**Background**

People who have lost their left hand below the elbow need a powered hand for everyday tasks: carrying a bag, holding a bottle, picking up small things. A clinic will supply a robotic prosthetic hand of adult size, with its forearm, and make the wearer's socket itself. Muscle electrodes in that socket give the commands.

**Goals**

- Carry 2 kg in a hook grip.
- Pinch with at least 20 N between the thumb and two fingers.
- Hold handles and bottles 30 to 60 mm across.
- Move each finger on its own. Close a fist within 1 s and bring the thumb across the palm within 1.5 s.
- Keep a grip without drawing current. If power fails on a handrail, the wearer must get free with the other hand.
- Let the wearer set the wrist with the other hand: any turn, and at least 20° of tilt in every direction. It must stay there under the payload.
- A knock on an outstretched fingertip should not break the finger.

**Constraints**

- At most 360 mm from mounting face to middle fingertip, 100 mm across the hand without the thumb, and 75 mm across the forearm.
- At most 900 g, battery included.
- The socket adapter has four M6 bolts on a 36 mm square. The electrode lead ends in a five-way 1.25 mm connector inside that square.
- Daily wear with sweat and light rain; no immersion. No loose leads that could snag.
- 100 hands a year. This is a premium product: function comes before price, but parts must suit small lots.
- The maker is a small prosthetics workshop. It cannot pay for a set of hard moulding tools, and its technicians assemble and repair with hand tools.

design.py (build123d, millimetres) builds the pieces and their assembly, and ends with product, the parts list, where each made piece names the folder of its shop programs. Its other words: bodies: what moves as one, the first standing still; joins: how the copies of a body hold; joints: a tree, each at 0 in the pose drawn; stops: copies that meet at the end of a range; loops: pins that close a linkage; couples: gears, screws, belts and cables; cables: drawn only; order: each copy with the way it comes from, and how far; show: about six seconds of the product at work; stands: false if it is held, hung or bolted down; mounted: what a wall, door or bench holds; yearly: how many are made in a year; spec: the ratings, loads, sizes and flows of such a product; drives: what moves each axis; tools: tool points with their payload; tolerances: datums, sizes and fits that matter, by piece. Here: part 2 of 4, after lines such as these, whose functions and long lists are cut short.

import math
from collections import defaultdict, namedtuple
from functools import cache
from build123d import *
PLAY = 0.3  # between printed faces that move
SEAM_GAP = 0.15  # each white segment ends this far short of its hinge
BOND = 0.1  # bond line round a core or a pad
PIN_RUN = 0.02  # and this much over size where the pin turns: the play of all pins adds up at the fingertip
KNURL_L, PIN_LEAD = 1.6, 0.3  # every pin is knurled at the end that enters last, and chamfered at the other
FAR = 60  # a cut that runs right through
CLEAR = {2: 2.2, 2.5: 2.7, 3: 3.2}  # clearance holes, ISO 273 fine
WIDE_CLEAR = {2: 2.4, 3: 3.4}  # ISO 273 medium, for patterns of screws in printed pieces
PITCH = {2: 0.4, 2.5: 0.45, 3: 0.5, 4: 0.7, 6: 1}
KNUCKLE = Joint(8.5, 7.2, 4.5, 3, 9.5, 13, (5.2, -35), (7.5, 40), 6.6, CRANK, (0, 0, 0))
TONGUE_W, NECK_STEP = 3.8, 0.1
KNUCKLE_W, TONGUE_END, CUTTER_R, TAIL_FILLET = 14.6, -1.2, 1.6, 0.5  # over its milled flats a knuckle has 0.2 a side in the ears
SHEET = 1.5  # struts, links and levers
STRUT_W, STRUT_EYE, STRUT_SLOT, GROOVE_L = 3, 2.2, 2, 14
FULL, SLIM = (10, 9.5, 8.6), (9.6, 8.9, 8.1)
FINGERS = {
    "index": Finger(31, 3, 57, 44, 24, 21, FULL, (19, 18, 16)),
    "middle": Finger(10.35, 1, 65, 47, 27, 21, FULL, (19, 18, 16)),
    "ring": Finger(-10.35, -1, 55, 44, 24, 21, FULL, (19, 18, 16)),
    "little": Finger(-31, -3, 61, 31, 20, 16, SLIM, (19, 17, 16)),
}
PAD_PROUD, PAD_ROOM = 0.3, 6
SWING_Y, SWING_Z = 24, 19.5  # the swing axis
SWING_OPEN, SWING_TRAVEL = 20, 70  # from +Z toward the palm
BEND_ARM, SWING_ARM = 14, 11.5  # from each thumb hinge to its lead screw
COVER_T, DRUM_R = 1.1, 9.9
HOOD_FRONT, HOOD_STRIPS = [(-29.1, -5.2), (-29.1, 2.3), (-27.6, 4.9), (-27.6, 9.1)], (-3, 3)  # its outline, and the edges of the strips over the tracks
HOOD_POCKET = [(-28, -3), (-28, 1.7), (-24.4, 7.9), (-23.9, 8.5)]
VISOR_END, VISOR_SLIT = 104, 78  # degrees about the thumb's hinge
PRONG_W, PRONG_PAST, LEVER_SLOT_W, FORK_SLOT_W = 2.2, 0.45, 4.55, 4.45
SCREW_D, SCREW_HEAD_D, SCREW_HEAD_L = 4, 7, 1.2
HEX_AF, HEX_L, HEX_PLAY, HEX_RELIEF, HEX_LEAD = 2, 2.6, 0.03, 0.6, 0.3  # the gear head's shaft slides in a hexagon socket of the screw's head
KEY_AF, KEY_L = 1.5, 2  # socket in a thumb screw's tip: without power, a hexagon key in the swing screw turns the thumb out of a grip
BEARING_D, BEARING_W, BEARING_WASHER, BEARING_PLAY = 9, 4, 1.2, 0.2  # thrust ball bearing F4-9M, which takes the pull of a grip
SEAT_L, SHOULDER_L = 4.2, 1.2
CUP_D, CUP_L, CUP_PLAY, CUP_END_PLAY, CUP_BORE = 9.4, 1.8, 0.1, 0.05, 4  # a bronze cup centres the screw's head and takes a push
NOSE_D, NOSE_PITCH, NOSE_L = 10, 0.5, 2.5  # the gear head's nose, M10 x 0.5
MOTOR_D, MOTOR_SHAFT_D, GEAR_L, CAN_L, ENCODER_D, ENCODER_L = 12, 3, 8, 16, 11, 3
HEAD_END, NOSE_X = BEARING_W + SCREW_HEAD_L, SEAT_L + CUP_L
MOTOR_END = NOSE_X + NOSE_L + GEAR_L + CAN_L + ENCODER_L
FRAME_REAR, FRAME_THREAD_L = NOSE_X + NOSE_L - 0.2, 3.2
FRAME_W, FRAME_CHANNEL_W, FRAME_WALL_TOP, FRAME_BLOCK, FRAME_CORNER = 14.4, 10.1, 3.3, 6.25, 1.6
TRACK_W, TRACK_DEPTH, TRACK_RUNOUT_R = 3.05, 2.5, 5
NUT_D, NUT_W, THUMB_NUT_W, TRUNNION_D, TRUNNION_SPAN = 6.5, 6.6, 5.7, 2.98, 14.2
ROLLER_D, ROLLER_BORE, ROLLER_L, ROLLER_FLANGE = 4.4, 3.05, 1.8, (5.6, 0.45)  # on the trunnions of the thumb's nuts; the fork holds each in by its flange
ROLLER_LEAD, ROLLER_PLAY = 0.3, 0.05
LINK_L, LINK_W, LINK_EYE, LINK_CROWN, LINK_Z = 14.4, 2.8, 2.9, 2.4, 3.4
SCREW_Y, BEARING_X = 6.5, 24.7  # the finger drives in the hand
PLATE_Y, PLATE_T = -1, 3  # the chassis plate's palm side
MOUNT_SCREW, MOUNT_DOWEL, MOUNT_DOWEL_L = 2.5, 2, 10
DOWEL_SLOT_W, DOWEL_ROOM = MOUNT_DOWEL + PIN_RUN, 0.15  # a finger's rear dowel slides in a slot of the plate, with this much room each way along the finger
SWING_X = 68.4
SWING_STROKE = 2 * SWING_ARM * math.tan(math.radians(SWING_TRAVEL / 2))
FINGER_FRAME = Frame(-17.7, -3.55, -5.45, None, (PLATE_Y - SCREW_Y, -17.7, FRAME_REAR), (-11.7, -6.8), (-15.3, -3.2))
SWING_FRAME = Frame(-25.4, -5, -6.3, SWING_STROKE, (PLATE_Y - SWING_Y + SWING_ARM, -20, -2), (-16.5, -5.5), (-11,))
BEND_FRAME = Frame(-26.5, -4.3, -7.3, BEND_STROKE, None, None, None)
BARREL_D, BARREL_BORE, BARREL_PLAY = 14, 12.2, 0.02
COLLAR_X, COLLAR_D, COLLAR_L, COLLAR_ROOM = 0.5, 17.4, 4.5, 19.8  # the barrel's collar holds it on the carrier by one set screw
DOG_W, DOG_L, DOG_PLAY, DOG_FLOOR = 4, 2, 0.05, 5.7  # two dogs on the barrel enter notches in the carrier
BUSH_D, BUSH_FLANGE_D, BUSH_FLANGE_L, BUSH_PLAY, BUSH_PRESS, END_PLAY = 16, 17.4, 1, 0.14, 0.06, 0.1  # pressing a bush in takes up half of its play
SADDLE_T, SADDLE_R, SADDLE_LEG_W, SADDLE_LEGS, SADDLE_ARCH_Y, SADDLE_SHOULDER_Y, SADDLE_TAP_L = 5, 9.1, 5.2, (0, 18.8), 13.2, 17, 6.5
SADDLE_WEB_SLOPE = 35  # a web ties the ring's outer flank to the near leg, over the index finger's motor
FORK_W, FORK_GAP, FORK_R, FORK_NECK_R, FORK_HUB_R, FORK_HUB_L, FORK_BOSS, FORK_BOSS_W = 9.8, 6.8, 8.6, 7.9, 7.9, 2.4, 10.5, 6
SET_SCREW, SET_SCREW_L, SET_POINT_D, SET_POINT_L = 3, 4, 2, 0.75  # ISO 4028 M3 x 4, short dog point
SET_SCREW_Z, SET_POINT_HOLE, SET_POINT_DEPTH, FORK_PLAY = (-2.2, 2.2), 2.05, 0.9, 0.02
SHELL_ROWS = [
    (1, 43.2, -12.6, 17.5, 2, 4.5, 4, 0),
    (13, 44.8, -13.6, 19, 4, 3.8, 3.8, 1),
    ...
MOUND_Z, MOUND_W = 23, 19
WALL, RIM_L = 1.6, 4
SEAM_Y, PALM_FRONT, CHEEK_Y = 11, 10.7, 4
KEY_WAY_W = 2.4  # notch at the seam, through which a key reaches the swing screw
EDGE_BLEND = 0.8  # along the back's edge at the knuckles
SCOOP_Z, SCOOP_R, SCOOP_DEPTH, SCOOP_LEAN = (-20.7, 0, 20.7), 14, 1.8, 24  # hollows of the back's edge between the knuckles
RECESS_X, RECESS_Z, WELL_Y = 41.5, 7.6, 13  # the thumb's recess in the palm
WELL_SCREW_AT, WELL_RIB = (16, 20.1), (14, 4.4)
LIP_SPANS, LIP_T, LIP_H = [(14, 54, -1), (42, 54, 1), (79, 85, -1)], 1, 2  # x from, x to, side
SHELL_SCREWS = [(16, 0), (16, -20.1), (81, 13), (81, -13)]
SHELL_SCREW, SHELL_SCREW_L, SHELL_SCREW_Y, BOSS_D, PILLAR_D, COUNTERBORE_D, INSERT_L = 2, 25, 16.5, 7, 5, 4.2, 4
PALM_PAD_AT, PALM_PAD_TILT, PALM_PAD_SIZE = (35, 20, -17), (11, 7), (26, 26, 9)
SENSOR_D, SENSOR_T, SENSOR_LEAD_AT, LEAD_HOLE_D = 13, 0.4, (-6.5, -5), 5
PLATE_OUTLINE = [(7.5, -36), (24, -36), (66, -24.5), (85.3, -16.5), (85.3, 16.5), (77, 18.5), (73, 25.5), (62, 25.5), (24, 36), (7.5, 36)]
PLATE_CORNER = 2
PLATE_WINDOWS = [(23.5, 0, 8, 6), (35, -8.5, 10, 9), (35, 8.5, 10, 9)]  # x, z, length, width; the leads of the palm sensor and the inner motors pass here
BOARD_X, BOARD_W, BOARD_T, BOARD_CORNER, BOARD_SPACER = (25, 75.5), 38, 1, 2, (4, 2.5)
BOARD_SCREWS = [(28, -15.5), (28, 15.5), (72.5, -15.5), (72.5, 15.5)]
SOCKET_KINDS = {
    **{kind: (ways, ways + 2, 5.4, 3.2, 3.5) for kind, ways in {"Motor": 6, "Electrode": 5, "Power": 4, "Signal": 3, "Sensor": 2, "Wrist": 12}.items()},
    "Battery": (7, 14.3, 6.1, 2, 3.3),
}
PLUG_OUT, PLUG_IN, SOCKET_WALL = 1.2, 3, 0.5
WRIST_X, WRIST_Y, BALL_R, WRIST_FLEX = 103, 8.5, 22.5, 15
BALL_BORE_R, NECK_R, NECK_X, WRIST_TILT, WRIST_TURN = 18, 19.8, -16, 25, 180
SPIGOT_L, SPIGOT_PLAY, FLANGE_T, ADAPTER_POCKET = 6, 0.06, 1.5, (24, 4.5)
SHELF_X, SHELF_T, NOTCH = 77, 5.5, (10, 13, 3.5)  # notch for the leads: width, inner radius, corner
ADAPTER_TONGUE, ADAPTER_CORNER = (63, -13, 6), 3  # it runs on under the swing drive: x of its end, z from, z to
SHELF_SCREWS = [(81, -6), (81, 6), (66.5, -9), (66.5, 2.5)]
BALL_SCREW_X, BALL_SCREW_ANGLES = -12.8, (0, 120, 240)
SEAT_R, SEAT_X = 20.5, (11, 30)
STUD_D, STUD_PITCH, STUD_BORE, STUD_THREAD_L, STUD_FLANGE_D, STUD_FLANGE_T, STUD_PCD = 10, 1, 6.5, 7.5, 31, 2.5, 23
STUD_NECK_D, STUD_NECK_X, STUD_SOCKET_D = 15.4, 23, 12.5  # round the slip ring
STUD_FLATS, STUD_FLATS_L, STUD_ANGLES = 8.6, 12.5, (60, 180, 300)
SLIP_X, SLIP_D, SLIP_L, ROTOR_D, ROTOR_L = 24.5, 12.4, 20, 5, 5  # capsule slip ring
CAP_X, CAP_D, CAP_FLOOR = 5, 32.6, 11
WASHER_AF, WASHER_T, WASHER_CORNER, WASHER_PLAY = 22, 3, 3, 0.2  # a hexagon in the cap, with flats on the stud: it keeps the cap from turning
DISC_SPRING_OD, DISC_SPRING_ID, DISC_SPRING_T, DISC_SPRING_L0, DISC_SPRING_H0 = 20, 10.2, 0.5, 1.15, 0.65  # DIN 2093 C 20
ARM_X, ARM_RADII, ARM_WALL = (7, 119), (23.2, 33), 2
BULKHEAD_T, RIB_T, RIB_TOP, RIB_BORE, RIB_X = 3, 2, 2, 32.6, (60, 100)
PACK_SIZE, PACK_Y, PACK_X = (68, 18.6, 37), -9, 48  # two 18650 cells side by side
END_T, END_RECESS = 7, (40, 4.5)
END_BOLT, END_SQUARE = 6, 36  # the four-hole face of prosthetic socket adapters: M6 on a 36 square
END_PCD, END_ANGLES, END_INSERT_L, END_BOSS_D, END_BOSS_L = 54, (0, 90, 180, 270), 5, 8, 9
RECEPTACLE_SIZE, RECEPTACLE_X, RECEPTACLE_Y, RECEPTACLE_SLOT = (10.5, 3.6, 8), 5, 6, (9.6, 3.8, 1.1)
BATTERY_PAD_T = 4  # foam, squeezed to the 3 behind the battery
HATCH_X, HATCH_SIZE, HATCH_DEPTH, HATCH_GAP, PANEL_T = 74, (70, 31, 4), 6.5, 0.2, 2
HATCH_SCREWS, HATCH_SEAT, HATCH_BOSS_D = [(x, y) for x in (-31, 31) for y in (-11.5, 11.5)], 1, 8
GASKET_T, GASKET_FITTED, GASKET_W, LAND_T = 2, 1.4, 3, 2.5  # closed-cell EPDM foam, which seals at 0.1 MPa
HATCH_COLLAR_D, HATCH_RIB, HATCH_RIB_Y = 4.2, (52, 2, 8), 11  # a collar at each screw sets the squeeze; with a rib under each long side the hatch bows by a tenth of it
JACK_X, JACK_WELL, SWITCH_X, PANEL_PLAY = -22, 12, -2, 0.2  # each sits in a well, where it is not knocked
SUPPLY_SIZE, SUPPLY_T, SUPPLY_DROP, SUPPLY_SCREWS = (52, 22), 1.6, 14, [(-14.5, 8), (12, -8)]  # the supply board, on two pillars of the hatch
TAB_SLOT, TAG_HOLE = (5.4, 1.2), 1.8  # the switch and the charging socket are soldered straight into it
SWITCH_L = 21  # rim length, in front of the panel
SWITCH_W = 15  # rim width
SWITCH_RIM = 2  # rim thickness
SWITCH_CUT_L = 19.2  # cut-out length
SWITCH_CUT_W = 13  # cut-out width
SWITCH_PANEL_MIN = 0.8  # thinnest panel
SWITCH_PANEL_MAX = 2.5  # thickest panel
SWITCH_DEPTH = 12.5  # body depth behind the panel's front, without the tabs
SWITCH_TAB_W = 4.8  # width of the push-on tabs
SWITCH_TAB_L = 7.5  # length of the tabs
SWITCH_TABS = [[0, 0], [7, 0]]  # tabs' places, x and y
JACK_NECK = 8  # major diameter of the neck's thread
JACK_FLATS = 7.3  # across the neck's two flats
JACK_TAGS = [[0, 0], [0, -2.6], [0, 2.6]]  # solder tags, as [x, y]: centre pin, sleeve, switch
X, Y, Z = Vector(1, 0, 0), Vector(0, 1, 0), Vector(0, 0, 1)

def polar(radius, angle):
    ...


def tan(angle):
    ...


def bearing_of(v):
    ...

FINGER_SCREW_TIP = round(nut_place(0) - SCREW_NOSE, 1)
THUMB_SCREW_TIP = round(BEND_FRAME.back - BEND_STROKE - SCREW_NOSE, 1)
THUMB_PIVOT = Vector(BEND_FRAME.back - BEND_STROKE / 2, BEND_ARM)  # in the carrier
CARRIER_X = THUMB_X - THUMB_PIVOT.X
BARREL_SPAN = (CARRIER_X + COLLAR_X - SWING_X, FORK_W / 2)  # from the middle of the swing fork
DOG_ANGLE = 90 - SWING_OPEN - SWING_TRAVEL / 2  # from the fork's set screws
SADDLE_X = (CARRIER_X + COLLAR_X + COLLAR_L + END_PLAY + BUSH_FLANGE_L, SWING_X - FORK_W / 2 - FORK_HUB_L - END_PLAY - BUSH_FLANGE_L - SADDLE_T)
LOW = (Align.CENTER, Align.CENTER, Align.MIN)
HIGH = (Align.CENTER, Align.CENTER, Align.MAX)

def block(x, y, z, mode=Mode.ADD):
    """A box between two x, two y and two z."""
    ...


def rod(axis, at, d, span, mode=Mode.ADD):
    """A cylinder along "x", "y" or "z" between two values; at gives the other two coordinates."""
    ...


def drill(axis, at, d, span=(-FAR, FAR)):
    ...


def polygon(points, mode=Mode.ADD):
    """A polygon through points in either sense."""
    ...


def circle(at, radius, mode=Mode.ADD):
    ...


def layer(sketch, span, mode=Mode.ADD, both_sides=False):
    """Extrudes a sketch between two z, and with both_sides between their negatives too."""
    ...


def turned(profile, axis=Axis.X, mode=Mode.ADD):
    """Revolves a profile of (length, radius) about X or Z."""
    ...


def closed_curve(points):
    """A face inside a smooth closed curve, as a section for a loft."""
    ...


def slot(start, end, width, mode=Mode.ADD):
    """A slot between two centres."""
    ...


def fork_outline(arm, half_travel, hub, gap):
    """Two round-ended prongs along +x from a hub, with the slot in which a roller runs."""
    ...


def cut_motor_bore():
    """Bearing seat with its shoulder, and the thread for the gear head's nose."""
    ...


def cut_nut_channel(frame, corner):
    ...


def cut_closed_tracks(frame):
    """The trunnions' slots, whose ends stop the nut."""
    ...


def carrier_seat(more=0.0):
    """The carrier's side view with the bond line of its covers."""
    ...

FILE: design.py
@cache
def make_thumb_hood():
    """Slides onto the carrier from the front."""
    inner = FRAME_W / 2 + BOND
    with BuildSketch() as outline:
        polygon([*HOOD_FRONT, (COLLAR_X - BOND, HOOD_FRONT[-1][1]), (COLLAR_X - BOND, HOOD_FRONT[0][1])])
        fillet(outline.vertices().filter_by_position(Axis.X, -FAR, 0), COVER_T)
    with BuildPart() as hood:
        layer(outline.sketch, (-inner - COVER_T, inner + COVER_T))
        block((-FAR, FAR), HOOD_STRIPS, (-FAR, FAR), Mode.INTERSECT)
        layer(outline.sketch, (-inner, inner))
        layer(carrier_seat(), (-inner, inner), Mode.SUBTRACT)
        block((THUMB_PIVOT.X, FAR), (-FAR, FAR), (-inner, inner), Mode.SUBTRACT)
        block((BEND_FRAME.front - BOND, HOOD_POCKET[-1][0]), (0, HOOD_FRONT[-1][1]), (BOND - FRAME_CHANNEL_W / 2, FRAME_CHANNEL_W / 2 - BOND))
        with BuildSketch() as pocket:  # for the prongs of the open thumb, and for the drum
            polygon([*HOOD_POCKET, THUMB_PIVOT, (0, HOOD_POCKET[0][1])])
            circle(THUMB_PIVOT, DRUM_R + PLAY)
        layer(pocket.sketch, (-LINK_Z - SHEET - PLAY, LINK_Z + SHEET + PLAY), Mode.SUBTRACT)
    return hood.part


@cache
def make_thumb_visor():
    """Lies on the rear edges of the carrier's cheeks, with a slit for the strut."""
    end = COLLAR_X - BOND
    with BuildPart() as visor:
        with BuildSketch() as strip:
            add(carrier_seat(COVER_T))
            add(carrier_seat(), mode=Mode.SUBTRACT)
            polygon([THUMB_PIVOT, (end, 0), (end, FAR), THUMB_PIVOT + polar(FAR, VISOR_END)], Mode.INTERSECT)
        extrude(amount=FRAME_W / 2, both=True)
        with BuildSketch() as slit:
            polygon([THUMB_PIVOT, THUMB_PIVOT + polar(FAR, VISOR_SLIT), THUMB_PIVOT - FAR * X])
        extrude(amount=STRUT_SLOT / 2, both=True, mode=Mode.SUBTRACT)
    return visor.part


def collar_screw_seat():
    """On the barrel's collar, between the dogs, its z pointing outward."""
    return Pos(0, 0, BARREL_SPAN[0] + COLLAR_L / 2) * Rot(0, 0, DOG_ANGLE + 90) * Pos(COLLAR_D / 2, 0, 0) * Rot(0, 90, 0)


@cache
def make_thumb_barrel():
    """The carrier's journal, round the bend motor. It draws off once the set screw in its collar is out."""
    (start, end), r, bore, collar = BARREL_SPAN, BARREL_D / 2, BARREL_BORE / 2, COLLAR_D / 2
    with BuildPart() as barrel:
        turned([(start - DOG_L, bore), (start - DOG_L, r), (start, r), (start, collar), (start + COLLAR_L, collar), (start + COLLAR_L, r), (end - 0.3, r), (end, r - 0.3), (end, bore)], Axis.Z)
        with BuildSketch() as beside_dogs:
            Circle(BARREL_D)
            Rectangle(FAR, DOG_W - DOG_PLAY, rotation=DOG_ANGLE, mode=Mode.SUBTRACT)
        layer(beside_dogs.sketch, (start - DOG_L, start), Mode.SUBTRACT)
        with Locations(collar_screw_seat()):
            Cylinder(SET_SCREW / 2, collar, mode=Mode.SUBTRACT)
        for z in SET_SCREW_Z:
            drill("x", (0, z), SET_POINT_HOLE, (0, FAR))
    return barrel.part


@cache
def make_barrel_bush():
    r, bore, flange = (BUSH_D + BUSH_PRESS) / 2, (BARREL_D + BUSH_PLAY) / 2, BUSH_FLANGE_D / 2
    with BuildPart() as bush:
        turned([(-BUSH_FLANGE_L, bore), (-BUSH_FLANGE_L, flange), (0, flange), (0, r), (SADDLE_T - 0.3, r), (SADDLE_T, r - 0.3), (SADDLE_T, bore + 0.2), (SADDLE_T - 0.2, bore)], Axis.Z)
    return bush.part


def saddle_outline():
    """Seen along the swing axis, which is the origin: x toward the little finger, y toward the palm."""
    foot, arch, shoulder, half = PLATE_Y - SWING_Y, SADDLE_ARCH_Y - SWING_Y, SADDLE_SHOULDER_Y - SWING_Y, SADDLE_LEG_W / 2
    far, near = (SWING_Z - z for z in SADDLE_LEGS)
    corner = Vector(far + half, shoulder)
    touch = bearing_of(corner) + math.degrees(math.acos(SADDLE_R / corner.length))
    web_root = (near - half, shoulder - (SADDLE_R + near - half) * tan(SADDLE_WEB_SLOPE))
    with BuildSketch() as outline:
        Circle(SADDLE_R)
        polygon([(near - half, foot), (corner.X, foot), corner, polar(SADDLE_R, touch), (-SADDLE_R, 0), (-SADDLE_R, shoulder), web_root])
        with Locations(((near + far) / 2, arch - FAR / 2)):
            RectangleRounded(far - near - 2 * half, FAR, 5, mode=Mode.SUBTRACT)
        fillet(outline.vertices().sort_by_distance(web_root)[0], 3.5)
    return outline.sketch


@cache
def make_saddle():
    foot = PLATE_Y - SWING_Y
    with BuildPart() as saddle:
        layer(saddle_outline(), (0, SADDLE_T))
        drill("z", (0, 0), BUSH_D)
        for z in SADDLE_LEGS:
            drill("y", (SWING_Z - z, SADDLE_T / 2), MOUNT_SCREW, (foot, foot + SADDLE_TAP_L))
            drill("y", (SWING_Z - z, SADDLE_T / 2), MOUNT_SCREW - PITCH[MOUNT_SCREW], (foot, foot + SADDLE_TAP_L + 1.5))
    return saddle.part


def swing_fork_outline():
    with BuildSketch() as outline:
        Circle(FORK_R)
        add(fork_outline(SWING_ARM, SWING_TRAVEL / 2, FORK_SLOT_W / 2 + PRONG_W, FORK_SLOT_W), rotation=-90)
        with Locations((FORK_BOSS / 2, 0)):
            Rectangle(FORK_BOSS, FORK_BOSS_W)
        roots = [v for v in outline.vertices() if abs(Vector(v).length - FORK_R) < 1e-6 and (v.Y < -FORK_BOSS_W or abs(abs(v.Y) - FORK_BOSS_W / 2) < 1e-6)]
        fillet(roots, 1.6)
    return outline.sketch


@cache
def make_swing_fork():
    with BuildPart() as fork:
        layer(swing_fork_outline(), (-FORK_W / 2, FORK_W / 2))
        rod("z", (0, 0), 2 * FORK_HUB_R, (-FORK_W / 2 - FORK_HUB_L, 0))
        block((-FAR, FAR), (-FAR, -FORK_NECK_R), (-FORK_GAP / 2, FORK_GAP / 2), Mode.SUBTRACT)
        drill("z", (0, 0), BARREL_D + FORK_PLAY)
        for z in SET_SCREW_Z:
            drill("x", (0, z), SET_SCREW, (0, FAR))
    return fork.part


# ================================================================ screw drives
def drive_frame(f):
    half, (foot, foot_from, foot_to) = FRAME_W / 2, f.foot
    with BuildPart() as frame:
        block((f.front, FRAME_REAR), (FINGER_FRAME.foot[0], FRAME_WALL_TOP), (-half, half))
        block((-SHOULDER_L, FRAME_REAR), (0, FRAME_BLOCK), (-half, half))
        block((foot_from, foot_to), (foot, 0), (-half, half))
        cut_motor_bore()
        cut_nut_channel(f, FRAME_CORNER)
        if f.stroke:
            cut_closed_tracks(f)
        else:
            with BuildSketch(Plane.ZX.offset(-TRACK_W / 2)) as tracks:  # the trunnions' slots, with the run-out of a disc cutter
                with Locations(*[(side * (half - TRACK_DEPTH + TRACK_RUNOUT_R), f.back - FAR / 2) for side in (-1, 1)]):
                    SlotCenterToCenter(FAR, 2 * TRACK_RUNOUT_R, rotation=90)
            extrude(tracks.sketch, TRACK_W, mode=Mode.SUBTRACT)
        for places, d in ((f.screws, MOUNT_SCREW), (f.dowels, MOUNT_DOWEL)):
            for x in places:
                drill("y", (x, 0), d, (foot, f.floor))
    return frame.part


@cache
def make_finger_drive_frame():
    return drive_frame(FINGER_FRAME)


@cache
def make_swing_drive_frame():
    return drive_frame(SWING_FRAME)


def cut_hexagon_socket(mouth, inward, across, depth):
    """Along x: drilled a little deeper than it is broached, with a lead-in."""
    r, floor = across / 2, mouth + inward * (depth + HEX_RELIEF)
    turned([(mouth, 0), (mouth, r + HEX_LEAD), (mouth + inward * HEX_LEAD, r), (floor, r), (floor + inward * r * tan(20), 0)], mode=Mode.SUBTRACT)
    with BuildSketch(Plane.YZ.offset(mouth)) as socket:
        RegularPolygon(r + HEX_PLAY / 2, 6, major_radius=False)
    extrude(socket.sketch, inward * depth, mode=Mode.SUBTRACT)


def lead_screw(tip, key=False):
    r, head = SCREW_D / 2, SCREW_HEAD_D / 2
    with BuildPart() as screw:
        turned([(tip, 0), (tip, r - 0.5), (tip + 0.5, r), (BEARING_W, r), (BEARING_W, head), (HEAD_END - 0.15, head), (HEAD_END, head - 0.15), (HEAD_END, 0)])
        cut_hexagon_socket(HEAD_END, -1, HEX_AF, HEX_L)
        if key:
            cut_hexagon_socket(tip, 1, KEY_AF, KEY_L)
    return screw.part


@cache
def make_finger_lead_screw():
    return lead_screw(FINGER_SCREW_TIP)


@cache
def make_thumb_lead_screw():
    return lead_screw(THUMB_SCREW_TIP, key=True)


def drive_nut(width):
    r, trunnion, half, end = NUT_D / 2, TRUNNION_D / 2, width / 2, TRUNNION_SPAN / 2
    side = [(half, r), (half, trunnion), (end - 0.3, trunnion), (end, trunnion - 0.3), (end, 0)]
    with BuildPart() as nut:
        turned([(-z, radius) for z, radius in side[::-1]] + side, Axis.Z)
        drill("x", (0, 0), SCREW_D)
    return nut.part


@cache
def make_drive_nut():
    return drive_nut(NUT_W)


@cache
def make_thumb_nut():
    return drive_nut(THUMB_NUT_W)


@cache
def make_roller():
    r, bore, (flange, flange_l) = ROLLER_D / 2, ROLLER_BORE / 2, ROLLER_FLANGE
    with BuildPart() as roller:
        turned([(0, bore), (0, flange / 2), (flange_l, flange / 2), (flange_l, r), (ROLLER_L - ROLLER_LEAD, r), (ROLLER_L, r - ROLLER_LEAD), (ROLLER_L, bore)], Axis.Z)
    return roller.part


def ring(bore, outside, span, axis="z"):
    with BuildPart() as part:
        rod(axis, (0, 0), outside, span)
        drill(axis, (0, 0), bore, span)
    return part.part


@cache
def make_thrust_cup():
    r, recess, bore, floor = CUP_D / 2, (SCREW_HEAD_D + CUP_PLAY) / 2, CUP_BORE / 2, HEAD_END + CUP_END_PLAY
    with BuildPart() as cup:
        turned([(SEAT_L, recess), (SEAT_L, r), (NOSE_X, r), (NOSE_X, bore), (floor, bore), (floor, recess)])
    return cup.part


@cache
def make_bearing_shaft_washer():
    return ring(SCREW_D, BEARING_D - BEARING_PLAY, (BEARING_W - BEARING_WASHER, BEARING_W), "x")


@cache
def make_bearing_housing_washer():
    r, bore, cage, race = BEARING_D / 2, (SCREW_D + BEARING_PLAY) / 2, BEARING_D / 2 - BEARING_PLAY, BEARING_W - BEARING_WASHER
    with BuildPart() as washer:
        turned([(0, bore), (0, r - 0.2), (0.2, r), (BEARING_WASHER, r), (BEARING_WASHER, cage), (race, cage), (race, bore)])
    return washer.part


@cache
def make_gear_motor():
    """Threaded nose, planetary head, coreless motor and encoder cap."""
    r, head, bore = MOTOR_D / 2, NOSE_X + NOSE_L, MOTOR_SHAFT_D / 2 + 0.02
    can, cap = head + GEAR_L, head + GEAR_L + CAN_L
    with BuildPart() as motor:
        turned([(NOSE_X, bore), (NOSE_X, NOSE_D / 2), (head, NOSE_D / 2), (head, r), (can - 0.3, r), (can, r - 0.3), (can + 0.3, r), (cap, r), (cap, ENCODER_D / 2), (MOTOR_END - 0.5, ENCODER_D / 2), (MOTOR_END, ENCODER_D / 2 - 0.5), (MOTOR_END, 0), (head + 2, 0), (head + 2, bore)])
    return motor.part


@cache
def make_gear_motor_shaft():
    shoulder = HEAD_END + 2 * CUP_END_PLAY
    with BuildPart() as shaft:
        rod("x", (0, 0), MOTOR_SHAFT_D, (shoulder, NOSE_X + NOSE_L + 1.95))
        with BuildSketch(Plane.YZ.offset(shoulder)):
            RegularPolygon(HEX_AF / 2, 6, major_radius=False)
        extrude(amount=0.1 - HEX_L)
        chamfer(shaft.faces().sort_by(Axis.X)[0].edges(), 0.2)
    return shaft.part


# ================================================================ shells and chassis
def shell_row(k, wall):
    """A row of the outside, or of the room behind a wall."""
    before, row, after = (SHELL_ROWS[min(max(i, 0), len(SHELL_ROWS) - 1)] for i in (k - 1, k, k + 1))
    inset = [wall * math.hypot(1, (after[i] - before[i]) / (after[0] - before[0])) for i in (1, 2, 3)]
    x = row[0] + (0.5 if wall and row is after else 0)
    return (x, row[1] - inset[0], row[2] + inset[1], row[3] - inset[2], *row[4:])


def shell_point(row, angle):
    x, half, back, palm, mid, full_back, full_palm, mound = row
    way = polar(1, angle)
    full = full_palm if way.Y > 0 else full_back
    way /= (abs(way.X) ** full + abs(way.Y) ** full) ** (1 / full)
    z = half * way.X
    height = palm - mid + mound * math.exp(-(((z - MOUND_Z) / MOUND_W) ** 2)) if way.Y > 0 else mid - back
    return x, mid + height * way.Y, z


@cache
def shell_body(wall=0.0):
    with BuildPart() as body:
        loft([closed_curve([shell_point(shell_row(k, wall), 125 + 9 * i) for i in range(40)]) for k in range(len(SHELL_ROWS))])
    return body.part


def finger_root(finger):
    """A finger's knuckle in the hand."""
    return Pos(0, 0, finger.z) * Rot(0, finger.fan + 180, 0)


PALM_PAD = Pos(PALM_PAD_AT) * Rot(-PALM_PAD_TILT[1], 0, PALM_PAD_TILT[0]) * Rot(-90, 0, 0)


def palm_pad_room(more, span):
    length, width, corner = PALM_PAD_SIZE
    with BuildPart() as room:
        with BuildSketch(Plane.XY.offset(span[0])):
            RectangleRounded(length + 2 * more, width + 2 * more, corner + more)
        extrude(amount=span[1] - span[0])
    return room.part


def cut_wrist_seat():
    with Locations((WRIST_X, WRIST_Y, 0)):
        Sphere(BALL_R + PLAY, rotation=(0, 90, 0), mode=Mode.SUBTRACT)
    drill("x", (WRIST_Y, 0), 2 * (NECK_R + PLAY), (WRIST_X + NECK_X - FLANGE_T - PLAY, WRIST_X))

@cache
def make_back_shell():
    front, plate_back = SHELL_ROWS[0][0], PLATE_Y - PLATE_T
    with BuildPart() as room:
        add(shell_body(WALL))
        block((-FAR, front + RIM_L), (-FAR, plate_back), (-FAR, FAR), Mode.SUBTRACT)
        for at in SHELL_SCREWS:
            drill("y", at, BOSS_D, (-FAR, plate_back))
    with BuildPart() as shell:
        add(shell_body())
        fillet(shell.edges().sort_by(Axis.X)[0], EDGE_BLEND)
        block((-FAR, 2 * WRIST_X), (SEAM_Y, FAR), (-FAR, FAR), Mode.SUBTRACT)
        add(room.part, mode=Mode.SUBTRACT)
        with BuildSketch() as cheek:
            polygon([(-1, CHEEK_Y - 2), (PALM_FRONT, SEAM_Y), (PALM_FRONT, FAR), (-1, FAR)])
        layer(cheek.sketch, (-FAR, FAR), Mode.SUBTRACT)
        with BuildPart(mode=Mode.PRIVATE) as knuckle_room:
            rod("x", (0, 0), 2 * (KNUCKLE.ball + PLAY), (-front - RIM_L - 2, 1))
            Box(FAR, FAR, 2 * (KNUCKLE.flat + PLAY), mode=Mode.INTERSECT)
            block((TONGUE_END - CUTTER_R, 1), (-KNUCKLE.tongue - PLAY, 0), (-TONGUE_W / 2 - PLAY, TONGUE_W / 2 + PLAY))
            rod("z", (0, 0), 2 * (KNUCKLE.ear + PLAY), (-FULL[0] - PLAY, FULL[0] + PLAY))
        with Locations(*[finger_root(finger) for finger in FINGERS.values()]):
            add(knuckle_room.part, mode=Mode.SUBTRACT)
        for z in SCOOP_Z:
            crown = min((shell_point(SHELL_ROWS[0], angle) for angle in range(180, 360)), key=lambda p: abs(p[2] - z))[1]
            with Locations(Pos(front, round(crown, 1) + SCOOP_DEPTH, z) * Rot(0, 0, -SCOOP_LEAN) * Pos(0, -SCOOP_R, 0)):
                Cylinder(SCOOP_R, 4 * RIM_L, rotation=(0, 90, 0), mode=Mode.SUBTRACT)
        cut_wrist_seat()
        for at in SHELL_SCREWS:
            drill("y", at, SHELL_SCREW + 1, (plate_back - INSERT_L, 0))
            drill("y", at, CLEAR[SHELL_SCREW], (SHELL_SCREW_Y - SHELL_SCREW_L - 1, 0))
    return shell.part


def room_half_width(x):
    """Of the room inside the shells at the seam."""
    rows = [shell_row(k, WALL) for k in range(len(SHELL_ROWS))]
    widths = [min((shell_point(row, -180 - a / 2) for a in range(120)), key=lambda p: abs(p[1] - SEAM_Y))[2] for row in rows]
    k = max(i for i, row in enumerate(rows[:-1]) if row[0] <= x)
    return -(widths[k] + (widths[k + 1] - widths[k]) * (x - rows[k][0]) / (rows[k + 1][0] - rows[k][0]))


@cache
def make_palm_shell():
    with BuildPart() as room:
        add(shell_body(WALL))
        block((-FAR, PALM_FRONT + WALL), (-FAR, FAR), (-FAR, FAR), Mode.SUBTRACT)
        block((-FAR, RECESS_X + WALL), (WELL_Y, FAR), (RECESS_Z - WALL, FAR), Mode.SUBTRACT)
        for at in SHELL_SCREWS:
            drill("y", at, BOSS_D, (SHELL_SCREW_Y - 2.5, FAR))
        add(palm_pad_room(WALL, (-WALL - SENSOR_T, 10)).moved(PALM_PAD), mode=Mode.SUBTRACT)
    with BuildPart() as shell:
        add(shell_body())
        block((PALM_FRONT, 2 * WRIST_X), (SEAM_Y, FAR), (-FAR, FAR), Mode.INTERSECT)
        add(room.part, mode=Mode.SUBTRACT)
        block((-FAR, RECESS_X), (-FAR, FAR), (RECESS_Z, FAR), Mode.SUBTRACT)
        with BuildSketch(Plane.YZ.offset(RECESS_X)) as notch:  # over the barrel's collar and its set screw
            slot((0, SWING_Z), (SWING_Y, SWING_Z), COLLAR_ROOM)
        extrude(notch.sketch, CARRIER_X + COLLAR_X + COLLAR_L - RECESS_X, mode=Mode.SUBTRACT)
        with BuildSketch() as key_way:
            slot((SWING_X, 0), (SWING_X, SWING_Y - SWING_ARM), KEY_WAY_W)
        layer(key_way.sketch, (0, FAR), Mode.SUBTRACT)
        for x0, x1, side in LIP_SPANS:  # lips that enter the back shell
            xs = [x0, *(row[0] for row in SHELL_ROWS if x0 < row[0] < x1), x1]
            for outer, span in ((-PLAY, (SEAM_Y - LIP_H, SEAM_Y + PLAY)), (WALL / 3, (SEAM_Y + PLAY, SEAM_Y + LIP_H))):
                with BuildSketch(Plane.ZX.offset(span[0])) as lip:
                    polygon([(side * (room_half_width(x) + outer), x) for x in xs] + [(side * (room_half_width(x) - PLAY - LIP_T), x) for x in xs[::-1]])
                extrude(lip.sketch, span[1] - span[0])
        for at in SHELL_SCREWS:
            rod("y", at, PILLAR_D, (PLATE_Y + SHELF_T * (at[0] > SHELF_X), SHELL_SCREW_Y - 2))
            drill("y", at, WIDE_CLEAR[SHELL_SCREW])
            drill("y", at, COUNTERBORE_D, (SHELL_SCREW_Y, FAR))
        with BuildPart(mode=Mode.PRIVATE) as pocket:
            add(palm_pad_room(BOND, (0, 10)))
            rod("z", (0, 0), SENSOR_D + 2 * PLAY, (-SENSOR_T, 1))
            rod("z", SENSOR_LEAD_AT, LEAD_HOLE_D, (-WALL - 2, 1))
        add(pocket.part.moved(PALM_PAD), mode=Mode.SUBTRACT)
        cut_wrist_seat()
    return shell.part


@cache
def make_palm_pad():
    with BuildPart() as pad:
        add(palm_pad_room(0, (0, 10)))
        add(shell_body().moved(Pos(0, 0, PAD_PROUD) * PALM_PAD.inverse()), mode=Mode.INTERSECT)
    return pad.part


@cache
def make_palm_sensor():
    with BuildPart() as sensor:
        rod("z", (0, 0), SENSOR_D, (-SENSOR_T, 0))
    return sensor.part


@cache
def make_thumb_well():
    """Floor of the thumb's recess; it covers the index and middle drives."""
    x, z = WELL_SCREW_AT
    with BuildPart() as room:
        add(shell_body(WALL))
        block((PALM_FRONT + WALL, FAR), (-FAR, WELL_Y), (-FAR, FAR), Mode.INTERSECT)
    with BuildPart() as well:
        add(shell_body())
        block((PALM_FRONT, RECESS_X - SEAM_GAP), (SEAM_Y, WELL_Y + WALL), (RECESS_Z + SEAM_GAP, FAR), Mode.INTERSECT)
        add(room.part, mode=Mode.SUBTRACT)
        rod("y", WELL_SCREW_AT, PILLAR_D + 0.2, (PLATE_Y, WELL_Y))
        block((x, x + WELL_RIB[0]), (PLATE_Y, WELL_Y), (z - 0.3 - WELL_RIB[1] / 2, z - 0.3 + WELL_RIB[1] / 2))
        drill("y", WELL_SCREW_AT, SHELL_SCREW + 1, (PLATE_Y, PLATE_Y + INSERT_L))
        drill("y", WELL_SCREW_AT, CLEAR[SHELL_SCREW], (PLATE_Y, PLATE_Y + INSERT_L + 1.5))
    return well.part


def finger_drive(finger):
    return Pos(0, 0, finger.z) * Rot(0, finger.fan, 0) * Pos(BEARING_X, SCREW_Y, 0)


SWING_DRIVE = Pos(SWING_X, SWING_Y - SWING_ARM, SWING_Z - SWING_STROKE / 2 + SWING_FRAME.back) * Rot(0, 90, 0)
MOUNTED_FRAMES = [(finger_drive(finger), FINGER_FRAME) for finger in FINGERS.values()] + [(SWING_DRIVE, SWING_FRAME)]


def frame_holes(place, along):
    """Where a drive frame's screws or dowels pass the plate, as x and z."""
    return [((p := (place * Pos(x, 0, 0)).position).X, p.Z) for x in along]


SADDLE_SCREWS = [(x + SADDLE_T / 2, z) for x in SADDLE_X for z in SADDLE_LEGS]  # countersunk, so that they centre the saddles
PLATE_DOWELS = [at for place, frame in MOUNTED_FRAMES for at in frame_holes(place, frame.dowels[:1])]
PLATE_SLOTS = [frame_holes(place, (x - DOWEL_ROOM, x + DOWEL_ROOM)) for place, frame in MOUNTED_FRAMES for x in frame.dowels[1:]]
PLATE_HOLES = [
    *[(at, CLEAR[MOUNT_SCREW]) for place, frame in MOUNTED_FRAMES for at in frame_holes(place, frame.screws)],
    *[(at, WIDE_CLEAR[SHELL_SCREW] if at[0] > SHELF_X else CLEAR[SHELL_SCREW]) for at in [*SHELL_SCREWS, WELL_SCREW_AT]],
    *[(at, CLEAR[3]) for at in SHELF_SCREWS],
]


def chassis_outline():
    with BuildSketch() as outline:
        polygon(PLATE_OUTLINE)
        fillet(outline.vertices(), PLATE_CORNER)
        for x, z, length, width in PLATE_WINDOWS:
            with Locations((x, z)):
                RectangleRounded(length, width, PLATE_CORNER, mode=Mode.SUBTRACT)
    return outline.sketch


@cache
def make_chassis_plate():
    with BuildPart() as plate:
        layer(chassis_outline(), (0, PLATE_T))
        for at, d in [*PLATE_HOLES, *[(at, MOUNT_DOWEL) for at in PLATE_DOWELS], *[(at, SHELL_SCREW) for at in BOARD_SCREWS]]:
            drill("z", at, d)
        with BuildSketch() as slots:
            for ends in PLATE_SLOTS:
                slot(*ends, DOWEL_SLOT_W)
        layer(slots.sketch, (0, PLATE_T), Mode.SUBTRACT)
        with Locations(*[(x, z, PLATE_T) for x, z in SADDLE_SCREWS]):
            add(countersink(MOUNT_SCREW), mode=Mode.SUBTRACT)
    return plate.part


@cache
def make_control_board():
    with BuildPart() as board:
        with BuildSketch():
            with Locations((sum(BOARD_X) / 2, 0)):
                RectangleRounded(BOARD_X[1] - BOARD_X[0], BOARD_W, BOARD_CORNER)
            with Locations(*BOARD_SCREWS):
                Circle(CLEAR[SHELL_SCREW] / 2, mode=Mode.SUBTRACT)
        extrude(amount=BOARD_T)
    return board.part


@cache
def make_board_socket(kind):
    """A keyed side-entry socket, its mouth toward -y."""
    _, width, depth, height, mouth = SOCKET_KINDS[kind]
    with BuildPart() as socket:
        block((-width / 2, width / 2), (-mouth, depth - mouth), (0, height))
        block((SOCKET_WALL - width / 2, width / 2 - SOCKET_WALL), (-mouth, PLUG_IN - mouth), (SOCKET_WALL, height - SOCKET_WALL), Mode.SUBTRACT)
        block((-0.5, 0.5), (-mouth, PLUG_IN - mouth), (SOCKET_WALL, height), Mode.SUBTRACT)
    return socket.part


@cache
def make_lead_plug(kind):
    _, width, _, height, mouth = SOCKET_KINDS[kind]
    with BuildPart() as plug:
        block((SOCKET_WALL - width / 2, width / 2 - SOCKET_WALL), (-mouth - PLUG_OUT, PLUG_IN - mouth), (SOCKET_WALL, height - SOCKET_WALL))
        block((-0.45, 0.45), (-mouth - PLUG_OUT, PLUG_IN - mouth), (SOCKET_WALL, height - 0.1))
    return plug.part


# ================================================================ wrist and forearm
def ball_profile():
    """Corners of the hollow ball's section. Its opening is the stud's flank at full tilt."""
    opening = [polar(r, WRIST_TILT + math.degrees(math.asin(STUD_D / 2 / r))) for r in (BALL_R, BALL_BORE_R)]
    return Vector(-math.sqrt(BALL_R**2 - NECK_R**2), NECK_R), *opening


def radial(angle, radius):
    """A screw's seat on the ball's neck, its z pointing outward."""
    return Pos(BALL_SCREW_X, 0, 0) * Rot(angle - 90, 0, 0) * Pos(0, 0, radius)


def countersink(d, depth=0.0):
    """For an ISO 10642 head whose top lies depth under z = 0."""
    with BuildPart() as sink:
        turned([(1, 0), (1, 1.12 * d), (-depth, 1.12 * d), (-depth - 1.12 * d + CLEAR[d] / 2, CLEAR[d] / 2), (-6, CLEAR[d] / 2), (-6, 0)], Axis.Z)
    return sink.part


@cache
def make_wrist_ball():
    neck, outer, inner = ball_profile()
    with BuildPart() as ball:
        with BuildSketch() as section:
            with BuildLine():
                Polyline((0, BALL_BORE_R), (NECK_X + 0.3, BALL_BORE_R), (NECK_X, BALL_BORE_R + 0.3), (NECK_X, NECK_R), neck)
                RadiusArc(neck, outer, BALL_R)
                Line(outer, inner)
                RadiusArc((0, BALL_BORE_R), inner, BALL_BORE_R)
            make_face()
        revolve(section.sketch, Axis.X)
        with Locations(*[radial(angle, NECK_R) for angle in BALL_SCREW_ANGLES]):
            add(countersink(MOUNT_SCREW), mode=Mode.SUBTRACT)
    return ball.part


def tongue_outline():
    """The adapter's tongue seen from the palm, as z and x."""
    front, low, high = ADAPTER_TONGUE[0] - WRIST_X, *ADAPTER_TONGUE[1:]
    root = SHELF_X - WRIST_X
    with BuildSketch() as outline:
        polygon([(-NECK_R, NECK_X), (-NECK_R, root), (low, root), (low, front), (high, front), (high, root), (NECK_R, root), (NECK_R, NECK_X)])
        fillet([v for v in outline.vertices() if low - 1 < v.X < high + 1 and v.Y > front + 1], ADAPTER_CORNER)
    return outline.sketch


@cache
def make_wrist_adapter():
    """A spigot for the ball, and a shelf with a tongue for the chassis plate."""
    spigot, face, end, pocket = BALL_BORE_R - SPIGOT_PLAY / 2, NECK_X - FLANGE_T, NECK_X + SPIGOT_L, ADAPTER_POCKET[0] / 2
    under, front = PLATE_Y - WRIST_Y, ADAPTER_TONGUE[0] - WRIST_X
    with BuildPart() as adapter:
        rod("x", (0, 0), 2 * NECK_R, (front, face))
        extrude(Plane.ZX.offset(under) * tongue_outline(), SHELF_T, dir=Y, mode=Mode.INTERSECT)
        turned([(face, 0), (face, NECK_R), (NECK_X, NECK_R), (NECK_X, spigot), (end - 0.5, spigot), (end, spigot - 0.5), (end, pocket), (end - ADAPTER_POCKET[1], pocket), (end - ADAPTER_POCKET[1], 0)])
        with BuildSketch(Plane.YZ) as notch:
            with Locations((-NOTCH[1] - FAR / 2, 0)):
                RectangleRounded(FAR, NOTCH[0], NOTCH[2])
        extrude(notch.sketch, -FAR, mode=Mode.SUBTRACT)
        for x, z in SHELF_SCREWS:
            drill("y", (x - WRIST_X, z), 3, (under, under + SHELF_T))
        for x, z in SHELL_SCREWS:
            if x > SHELF_X:
                drill("y", (x - WRIST_X, z), WIDE_CLEAR[SHELL_SCREW], (under, under + SHELF_T))
        with Locations(*[radial(angle, spigot) for angle in BALL_SCREW_ANGLES]):
            Cylinder(MOUNT_SCREW / 2, spigot - pocket + 1, align=HIGH, mode=Mode.SUBTRACT)
    return adapter.part


STUD_SCREWS = [polar(STUD_PCD / 2, angle) for angle in STUD_ANGLES]
END_SCREWS = [polar(END_PCD / 2, angle) for angle in END_ANGLES]
END_BOLTS = [(y * END_SQUARE / 2, z * END_SQUARE / 2) for y in (-1, 1) for z in (-1, 1)]
BULKHEAD_BACK = SEAT_X[1] + BULKHEAD_T
SEAT_TAP_L = 7.5


@cache
def make_wrist_seat():
    with BuildPart() as seat:
        rod("x", (0, 0), 2 * SEAT_R, SEAT_X)
        chamfer(seat.edges().filter_by(GeomType.CIRCLE).sort_by(Axis.X)[-1], 0.5)
        Sphere(BALL_R, rotation=(0, 90, 0), mode=Mode.SUBTRACT)
        drill("x", (0, 0), STUD_NECK_D + 0.1)
        for at in STUD_SCREWS:
            drill("x", at, 3, (SEAT_X[1] - SEAT_TAP_L, FAR))
            drill("x", at, 3 - PITCH[3], (SEAT_X[1] - SEAT_TAP_L - 1, FAR))
    return seat.part


def washer_outline(more=0.0):
    with BuildSketch() as outline:
        RegularPolygon((WASHER_AF + more) / 2, 6, major_radius=False)
        fillet(outline.vertices(), WASHER_CORNER)
    return outline.sketch


@cache
def make_wrist_washer():
    with BuildPart() as washer:
        layer(washer_outline(), (0, WASHER_T))
        with BuildSketch():
            Circle((STUD_D + WASHER_PLAY) / 2)
            Rectangle(FAR, STUD_FLATS + WASHER_PLAY, mode=Mode.INTERSECT)
        extrude(amount=WASHER_T, mode=Mode.SUBTRACT)
    return washer.part


@cache
def make_wrist_cap():
    with BuildPart() as cap:
        Sphere(BALL_BORE_R, rotation=(0, 90, 0))
        block((-FAR, CAP_X), (-FAR, FAR), (-FAR, FAR), Mode.SUBTRACT)
        rod("x", (0, 0), CAP_D, (0, FAR), Mode.INTERSECT)
        extrude(Rot(0, 90, 0) * washer_outline(WASHER_PLAY), CAP_FLOOR, dir=X, mode=Mode.SUBTRACT)
        drill("x", (0, 0), STUD_D + 0.1)
    return cap.part


@cache
def make_wrist_stud():
    r, bore, flange, end = STUD_D / 2, STUD_BORE / 2, STUD_FLANGE_D / 2, BULKHEAD_BACK + STUD_FLANGE_T
    neck, socket = STUD_NECK_D / 2, STUD_SOCKET_D / 2
    outside = [(0, r - 0.7), (0.7, r), (STUD_NECK_X, r), (STUD_NECK_X, neck - 0.5), (STUD_NECK_X + 0.5, neck), (BULKHEAD_BACK, neck), (BULKHEAD_BACK, flange), (end, flange)]
    with BuildPart() as stud:
        turned([*outside, (end, socket + 0.4), (end - 0.4, socket), (SLIP_X, socket), (SLIP_X, bore), (0.4, bore), (0, bore + 0.4)])
        for side in (-1, 1):
            block((0, STUD_FLATS_L), (side * STUD_FLATS / 2, side * FAR), (-FAR, FAR), Mode.SUBTRACT)
        for at in STUD_SCREWS:
            drill("x", at, CLEAR[3])
    return stud.part


def arm_radius(x):
    return ARM_RADII[0] + (ARM_RADII[1] - ARM_RADII[0]) * (x - ARM_X[0]) / (ARM_X[1] - ARM_X[0])


ARM_SLOPE = bearing_of(Vector(ARM_X[1] - ARM_X[0], ARM_RADII[1] - ARM_RADII[0]))
PANEL = Pos(HATCH_X, arm_radius(HATCH_X), 0) * Rot(0, 0, ARM_SLOPE) * Rot(-90, 0, 0) * Pos(0, 0, PANEL_T - HATCH_DEPTH)
LAND_Z = -PANEL_T - GASKET_FITTED


@cache
def arm_cone():
    with BuildPart() as cone:
        turned([(ARM_X[0], 0), (ARM_X[0], ARM_RADII[0]), (ARM_X[1], ARM_RADII[1]), (ARM_X[1], 0)])
        fillet(cone.edges().filter_by(GeomType.CIRCLE).sort_by(Axis.X)[0], 0.5)
    return cone.part


def hatch_outline(more=0.0):
    length, width, corner = HATCH_SIZE
    with BuildSketch() as outline:
        RectangleRounded(length + 2 * more, width + 2 * more, corner + more)
    return outline.sketch


def hatch_opening():
    """Inside the gasket, with a lug in each corner for a screw."""
    with BuildSketch() as opening:
        Rectangle(HATCH_SIZE[0] - 2 * GASKET_W, HATCH_SIZE[1] - 2 * GASKET_W)
        with Locations(*HATCH_SCREWS):
            Circle(HATCH_BOSS_D / 2, mode=Mode.SUBTRACT)
    return opening.sketch


def pack_section(more=0.0):
    with BuildSketch(Plane.YZ) as section:
        with Locations((PACK_Y, 0)):
            SlotOverall(PACK_SIZE[2] + 2 * more, PACK_SIZE[1] + 2 * more, rotation=90)
    return section.sketch


@cache
def make_forearm():
    end = ARM_X[1]
    with BuildPart() as room:
        turned([(BULKHEAD_BACK, 0), (BULKHEAD_BACK, arm_radius(BULKHEAD_BACK) - ARM_WALL), (end, ARM_RADII[1] - ARM_WALL), (end, 0)])
        for x in (PACK_X - RIB_T, *RIB_X):  # ribs that hold the battery
            block((x, x + RIB_T), (-FAR, RIB_TOP), (-FAR, FAR), Mode.SUBTRACT)
        rod("x", (0, 0), RIB_BORE, (BULKHEAD_BACK, end))
        extrude(pack_section(PLAY).moved(Pos(PACK_X, 0, 0)), end - PACK_X, dir=(1, 0, 0))
        for at in END_SCREWS:
            drill("x", at, END_BOSS_D + 1, (end - END_BOSS_L, end))
        with Locations(PANEL * Pos(0, 0, LAND_Z - LAND_T)):  # the hatch's land
            Box(HATCH_SIZE[0] + 2 * ARM_WALL, FAR, FAR, align=LOW, mode=Mode.SUBTRACT)
        with Locations(*[PANEL * Pos(x, y, LAND_Z) for x, y in HATCH_SCREWS]):
            Cylinder(HATCH_BOSS_D / 2, INSERT_L + 2.5, align=HIGH, mode=Mode.SUBTRACT)
        rod("x", (0, 0), STUD_FLANGE_D + 2 * PLAY, (BULKHEAD_BACK, end))
    with BuildPart() as hatchway:
        layer(hatch_outline(HATCH_GAP), (LAND_Z, HATCH_DEPTH))
        layer(hatch_opening(), (LAND_Z - LAND_T - 1, LAND_Z))
        for at in HATCH_SCREWS:
            rod("z", at, SHELL_SCREW + 1, (LAND_Z - INSERT_L, LAND_Z))
            rod("z", at, CLEAR[SHELL_SCREW], (LAND_Z - INSERT_L - 1, LAND_Z))
    with BuildPart() as arm:
        add(arm_cone())
        add(room.part, mode=Mode.SUBTRACT)
        Sphere(BALL_R + PLAY, rotation=(0, 90, 0), mode=Mode.SUBTRACT)
        drill("x", (0, 0), 2 * (SEAT_R + BOND), (0, SEAT_X[1]))
        drill("x", (0, 0), STUD_NECK_D + 2 * PLAY, (0, BULKHEAD_BACK))
        for at in STUD_SCREWS:
            drill("x", at, WIDE_CLEAR[3], (SEAT_X[1], BULKHEAD_BACK))
        for at in END_SCREWS:
            drill("x", at, 4, (end - END_INSERT_L, end))
            drill("x", at, CLEAR[3], (end - END_INSERT_L - 1.5, end))
        add(hatchway.part.moved(PANEL), mode=Mode.SUBTRACT)
    return arm.part


@cache
def make_hatch():
    """Carries the charging socket, the switch and the supply board, all fitted and soldered on the bench."""
    with BuildPart() as hatch:
        layer(hatch_outline(), (-PANEL_T, HATCH_DEPTH))
        add(arm_cone().moved(PANEL.inverse()), mode=Mode.INTERSECT)
        with Locations(*[(0, side * HATCH_RIB_Y, -PANEL_T) for side in (-1, 1)]):
            Box(*HATCH_RIB, align=HIGH)
        with BuildSketch() as wells:
            circle((JACK_X, 0), JACK_WELL / 2)
            with Locations((SWITCH_X, 0)):
                RectangleRounded(SWITCH_L + 1, SWITCH_W + 1, 1.5)
        layer(wells.sketch, (0, HATCH_DEPTH), Mode.SUBTRACT)
        with BuildSketch() as cut_outs:
            with Locations((JACK_X, 0)):
                Circle((JACK_NECK + PANEL_PLAY) / 2)
                Rectangle(FAR, JACK_FLATS + PANEL_PLAY, mode=Mode.INTERSECT)
            with Locations((SWITCH_X, 0)):
                Rectangle(SWITCH_CUT_L + PANEL_PLAY, SWITCH_CUT_W)
        layer(cut_outs.sketch, (-PANEL_T, 0), Mode.SUBTRACT)
        for at in HATCH_SCREWS:
            rod("z", at, HATCH_COLLAR_D, (LAND_Z, -PANEL_T))
            drill("z", at, WIDE_CLEAR[SHELL_SCREW])
            drill("z", at, COUNTERBORE_D, (HATCH_SEAT - PANEL_T, FAR))
        for x, y in SUPPLY_SCREWS:
            rod("z", (x, -y), PILLAR_D + 0.2, (-SUPPLY_DROP, -PANEL_T))
            drill("z", (x, -y), SHELL_SCREW + 1, (-SUPPLY_DROP, INSERT_L - SUPPLY_DROP))
            drill("z", (x, -y), CLEAR[SHELL_SCREW], (-SUPPLY_DROP, INSERT_L + 1.5 - SUPPLY_DROP))
    return hatch.part


@cache
def make_hatch_gasket():
    """At its free thickness, so that it stands into the hatch that presses it."""
    with BuildPart() as gasket:
        layer(hatch_outline(), (0, GASKET_T))
        layer(hatch_opening(), (0, GASKET_T), Mode.SUBTRACT)
        for at in HATCH_SCREWS:
            drill("z", at, HATCH_COLLAR_D)
    return gasket.part


SUPPLY_TABS = [(SWITCH_X + x, -y) for x, y in SWITCH_TABS]
SUPPLY_TAGS = [(JACK_X + x, -y) for x, y in JACK_TAGS]


@cache
def make_supply_board():
    """Its parts face the battery."""
    with BuildPart() as board:
        with BuildSketch():
            RectangleRounded(*SUPPLY_SIZE, BOARD_CORNER)
            with Locations(*SUPPLY_SCREWS):
                Circle(CLEAR[SHELL_SCREW] / 2, mode=Mode.SUBTRACT)
            with Locations(*SUPPLY_TAGS):
                Circle(TAG_HOLE / 2, mode=Mode.SUBTRACT)
            with Locations(*SUPPLY_TABS):
                SlotOverall(*TAB_SLOT, rotation=90, mode=Mode.SUBTRACT)
        extrude(amount=SUPPLY_T)
    return board.part


def receptacle_slot():
    with BuildSketch(Plane.YZ) as outline:
        with Locations((RECEPTACLE_Y, 0)):
            RectangleRounded(*RECEPTACLE_SLOT, rotation=90)
    return outline.sketch


@cache
def make_end_plate():
    """Closes the forearm. Four bolts hold it on the adapter of the wearer's socket, so that it cannot turn."""
    r, recess, floor = ARM_RADII[1], END_RECESS[0] / 2, END_T - END_RECESS[1]
    with BuildPart() as plate:
        turned([(0, 0), (0, r), (END_T - 0.5, r), (END_T, r - 0.5), (END_T, recess + 0.5), (END_T - 0.5, recess), (floor, recess), (floor, 0)])
        extrude(receptacle_slot(), END_T, mode=Mode.SUBTRACT)
        for at in END_BOLTS:
            drill("x", at, END_BOLT)
        for at in END_SCREWS:
            drill("x", at, CLEAR[3])
        with Locations(*[Pos(END_T, at.X, at.Y) * Rot(0, 90, 0) for at in END_SCREWS]):
            add(countersink(3), mode=Mode.SUBTRACT)
    return plate.part


@cache
def make_slip_ring_stator():
    with BuildPart() as stator:
        rod("x", (0, 0), SLIP_D, (0, SLIP_L))
        drill("x", (0, 0), ROTOR_D + PIN_RUN, (0, ROTOR_L + PIN_RUN))
    return stator.part


@cache
def make_slip_ring_rotor():
    with BuildPart() as rotor:
        rod("x", (0, 0), ROTOR_D, (-ROTOR_L, ROTOR_L))
    return rotor.part


@cache
def make_battery():
    with BuildPart() as pack:
        extrude(pack_section(), PACK_SIZE[0], dir=(1, 0, 0))
    return pack.part


@cache
def make_battery_pad():
    """Foam between the battery and the end plate."""
    with BuildPart() as pad:
        with BuildSketch():
            SlotOverall(PACK_SIZE[2] - 4, PACK_SIZE[1] - 4)
        extrude(amount=BATTERY_PAD_T)
    return pad.part


# ================================================================ standard and bought parts
SCREW_HEADS = {("ISO4762", 2): (3.8, 2, 1.5), ("ISO4762", 3): (5.5, 3, 2.5), ("ISO7380", 2.5): (4.7, 1.4, 1.5), ("ISO7380", 3): (5.7, 1.65, 2), ("ISO10642", 2.5): (5.6, 1.55, 1.5), ("ISO10642", 3): (6.72, 1.86, 2)}


@cache
def make_screw(standard, d, length):
    """A socket screw with its seat on z = 0."""
    across, height, key = SCREW_HEADS[standard, d]
    r, head, top = d / 2, across / 2, 0 if standard == "ISO10642" else height
    heads = {
        "ISO4762": [(0, r), (0, head), (height - 0.1 * d, head), (height, head - 0.1 * d)],
        "ISO7380": [(0, r), (0, head), (0.25 * height, head), (0.7 * height, 0.75 * head), (height, 0.45 * head)],
        "ISO10642": [(-height, r), (0, head)],
    }
    with BuildPart() as screw:
        turned([(-length, 0), (-length, r - 0.12 * d), (0.12 * d - length, r), *heads[standard], (top, 0)], Axis.Z)
        with BuildSketch(Plane.XY.offset(top)):
            RegularPolygon(key / 2, 6, major_radius=False)
        extrude(amount=-0.45 * d, mode=Mode.SUBTRACT)
    return screw.part


@cache
def make_set_screw():
    r, point, shoulder = SET_SCREW / 2, SET_POINT_D / 2, SET_POINT_L - SET_SCREW_L
    with BuildPart() as screw:
        turned([(-SET_SCREW_L, 0), (-SET_SCREW_L, point), (shoulder, point), (shoulder + 0.3, r), (0, r), (0, 0)], Axis.Z)
        with BuildSketch():
            RegularPolygon(SET_SCREW / 4, 6, major_radius=False)
        extrude(amount=-SET_SCREW / 2, mode=Mode.SUBTRACT)
    return screw.part


@cache
def make_pin(d, length):
    """A pin with a straight knurl at its end z = 0."""
    with BuildPart() as pin:
        rod("z", (0, 0), d, (KNURL_L, length))
        chamfer(pin.edges().filter_by(GeomType.CIRCLE).sort_by(Axis.Z)[-1], PIN_LEAD)
        with BuildSketch() as teeth:  # they stand 0.08 over the shank and cut into the hole; drawn without that bite
            polygon([polar(d / 2 + (0.01, -0.1)[k % 2], 15 * k) for k in range(24)])
        extrude(teeth.sketch, KNURL_L)
    return pin.part


@cache
def make_dowel():
    with BuildPart() as dowel:
        rod("z", (0, 0), MOUNT_DOWEL, (0, MOUNT_DOWEL_L))
        chamfer(dowel.edges().filter_by(GeomType.CIRCLE), MOUNT_DOWEL / 10)
    return dowel.part


@cache
def make_insert(d, length):
    return ring(d, d + 1, (-length, 0))


@cache
def make_nut(d, across, height):
    with BuildPart() as nut:
        with BuildSketch():
            RegularPolygon(across / 2, 6, major_radius=False)
            Circle(d / 2, mode=Mode.SUBTRACT)
        extrude(amount=height)
    return nut.part


@cache
def make_board_spacer():
    return ring(CLEAR[SHELL_SCREW], BOARD_SPACER[0], (0, BOARD_SPACER[1]))


@cache
def make_disc_spring():
    """At its free height, so that it stands into the washer or nut that presses it."""
    with BuildPart() as disc:
        with BuildSketch(Plane.XZ):
            Polygon((DISC_SPRING_OD / 2, 0), (DISC_SPRING_OD / 2, DISC_SPRING_T), (DISC_SPRING_ID / 2, DISC_SPRING_L0), (DISC_SPRING_ID / 2, DISC_SPRING_H0), align=None)
            fillet(vertices(), 0.12 * DISC_SPRING_T)
        revolve(axis=Axis.Z)
    return disc.part


def make_switch_housing():
    with BuildPart() as housing:
        with Locations((0, 0, SWITCH_RIM / 2)):
            Box(SWITCH_L, SWITCH_W, SWITCH_RIM)
        fillet(housing.edges().filter_by(Axis.Z), 1)
        chamfer(housing.faces().sort_by(Axis.Z)[-1].edges(), 0.5)
        with Locations((0, 0, -SWITCH_DEPTH / 2)):
            Box(SWITCH_CUT_L - 0.3, SWITCH_CUT_W - 0.3, SWITCH_DEPTH)
        with BuildSketch(Plane.XZ):  # snap wedges at both ends; their slopes take every panel thickness
            end = SWITCH_CUT_L / 2 - 0.2
            Polygon((end, -SWITCH_PANEL_MIN), (end + 0.75, -SWITCH_PANEL_MAX - 0.4), (end, -SWITCH_DEPTH * 0.65), align=None)
            mirror(about=Plane.YZ)
        extrude(amount=SWITCH_CUT_W * 0.22, both=True)
        with Locations((0, 0, -2.5 - SWITCH_L / 10)):  # well for the rocker
            Box(SWITCH_CUT_L - 2.3, SWITCH_CUT_W - 1.7, SWITCH_L, align=(Align.CENTER, Align.CENTER, Align.MIN), mode=Mode.SUBTRACT)
        with Locations(Location((0, 0, SWITCH_RIM / 2), (90, 0, 0))):
            Cylinder(0.65, SWITCH_CUT_W - 0.8, mode=Mode.SUBTRACT)  # the rocker's pivots snap in here
        with Locations(*[(x, y, -SWITCH_DEPTH - SWITCH_TAB_L / 2) for x, y in SWITCH_TABS]):
            Box(0.8, SWITCH_TAB_W, SWITCH_TAB_L)
        with Locations(*[Location((x, y, -SWITCH_DEPTH - SWITCH_TAB_L * 0.6), (0, 90, 0)) for x, y in SWITCH_TABS]):
            Cylinder(SWITCH_TAB_W / 7, 2, mode=Mode.SUBTRACT)
    return housing.part
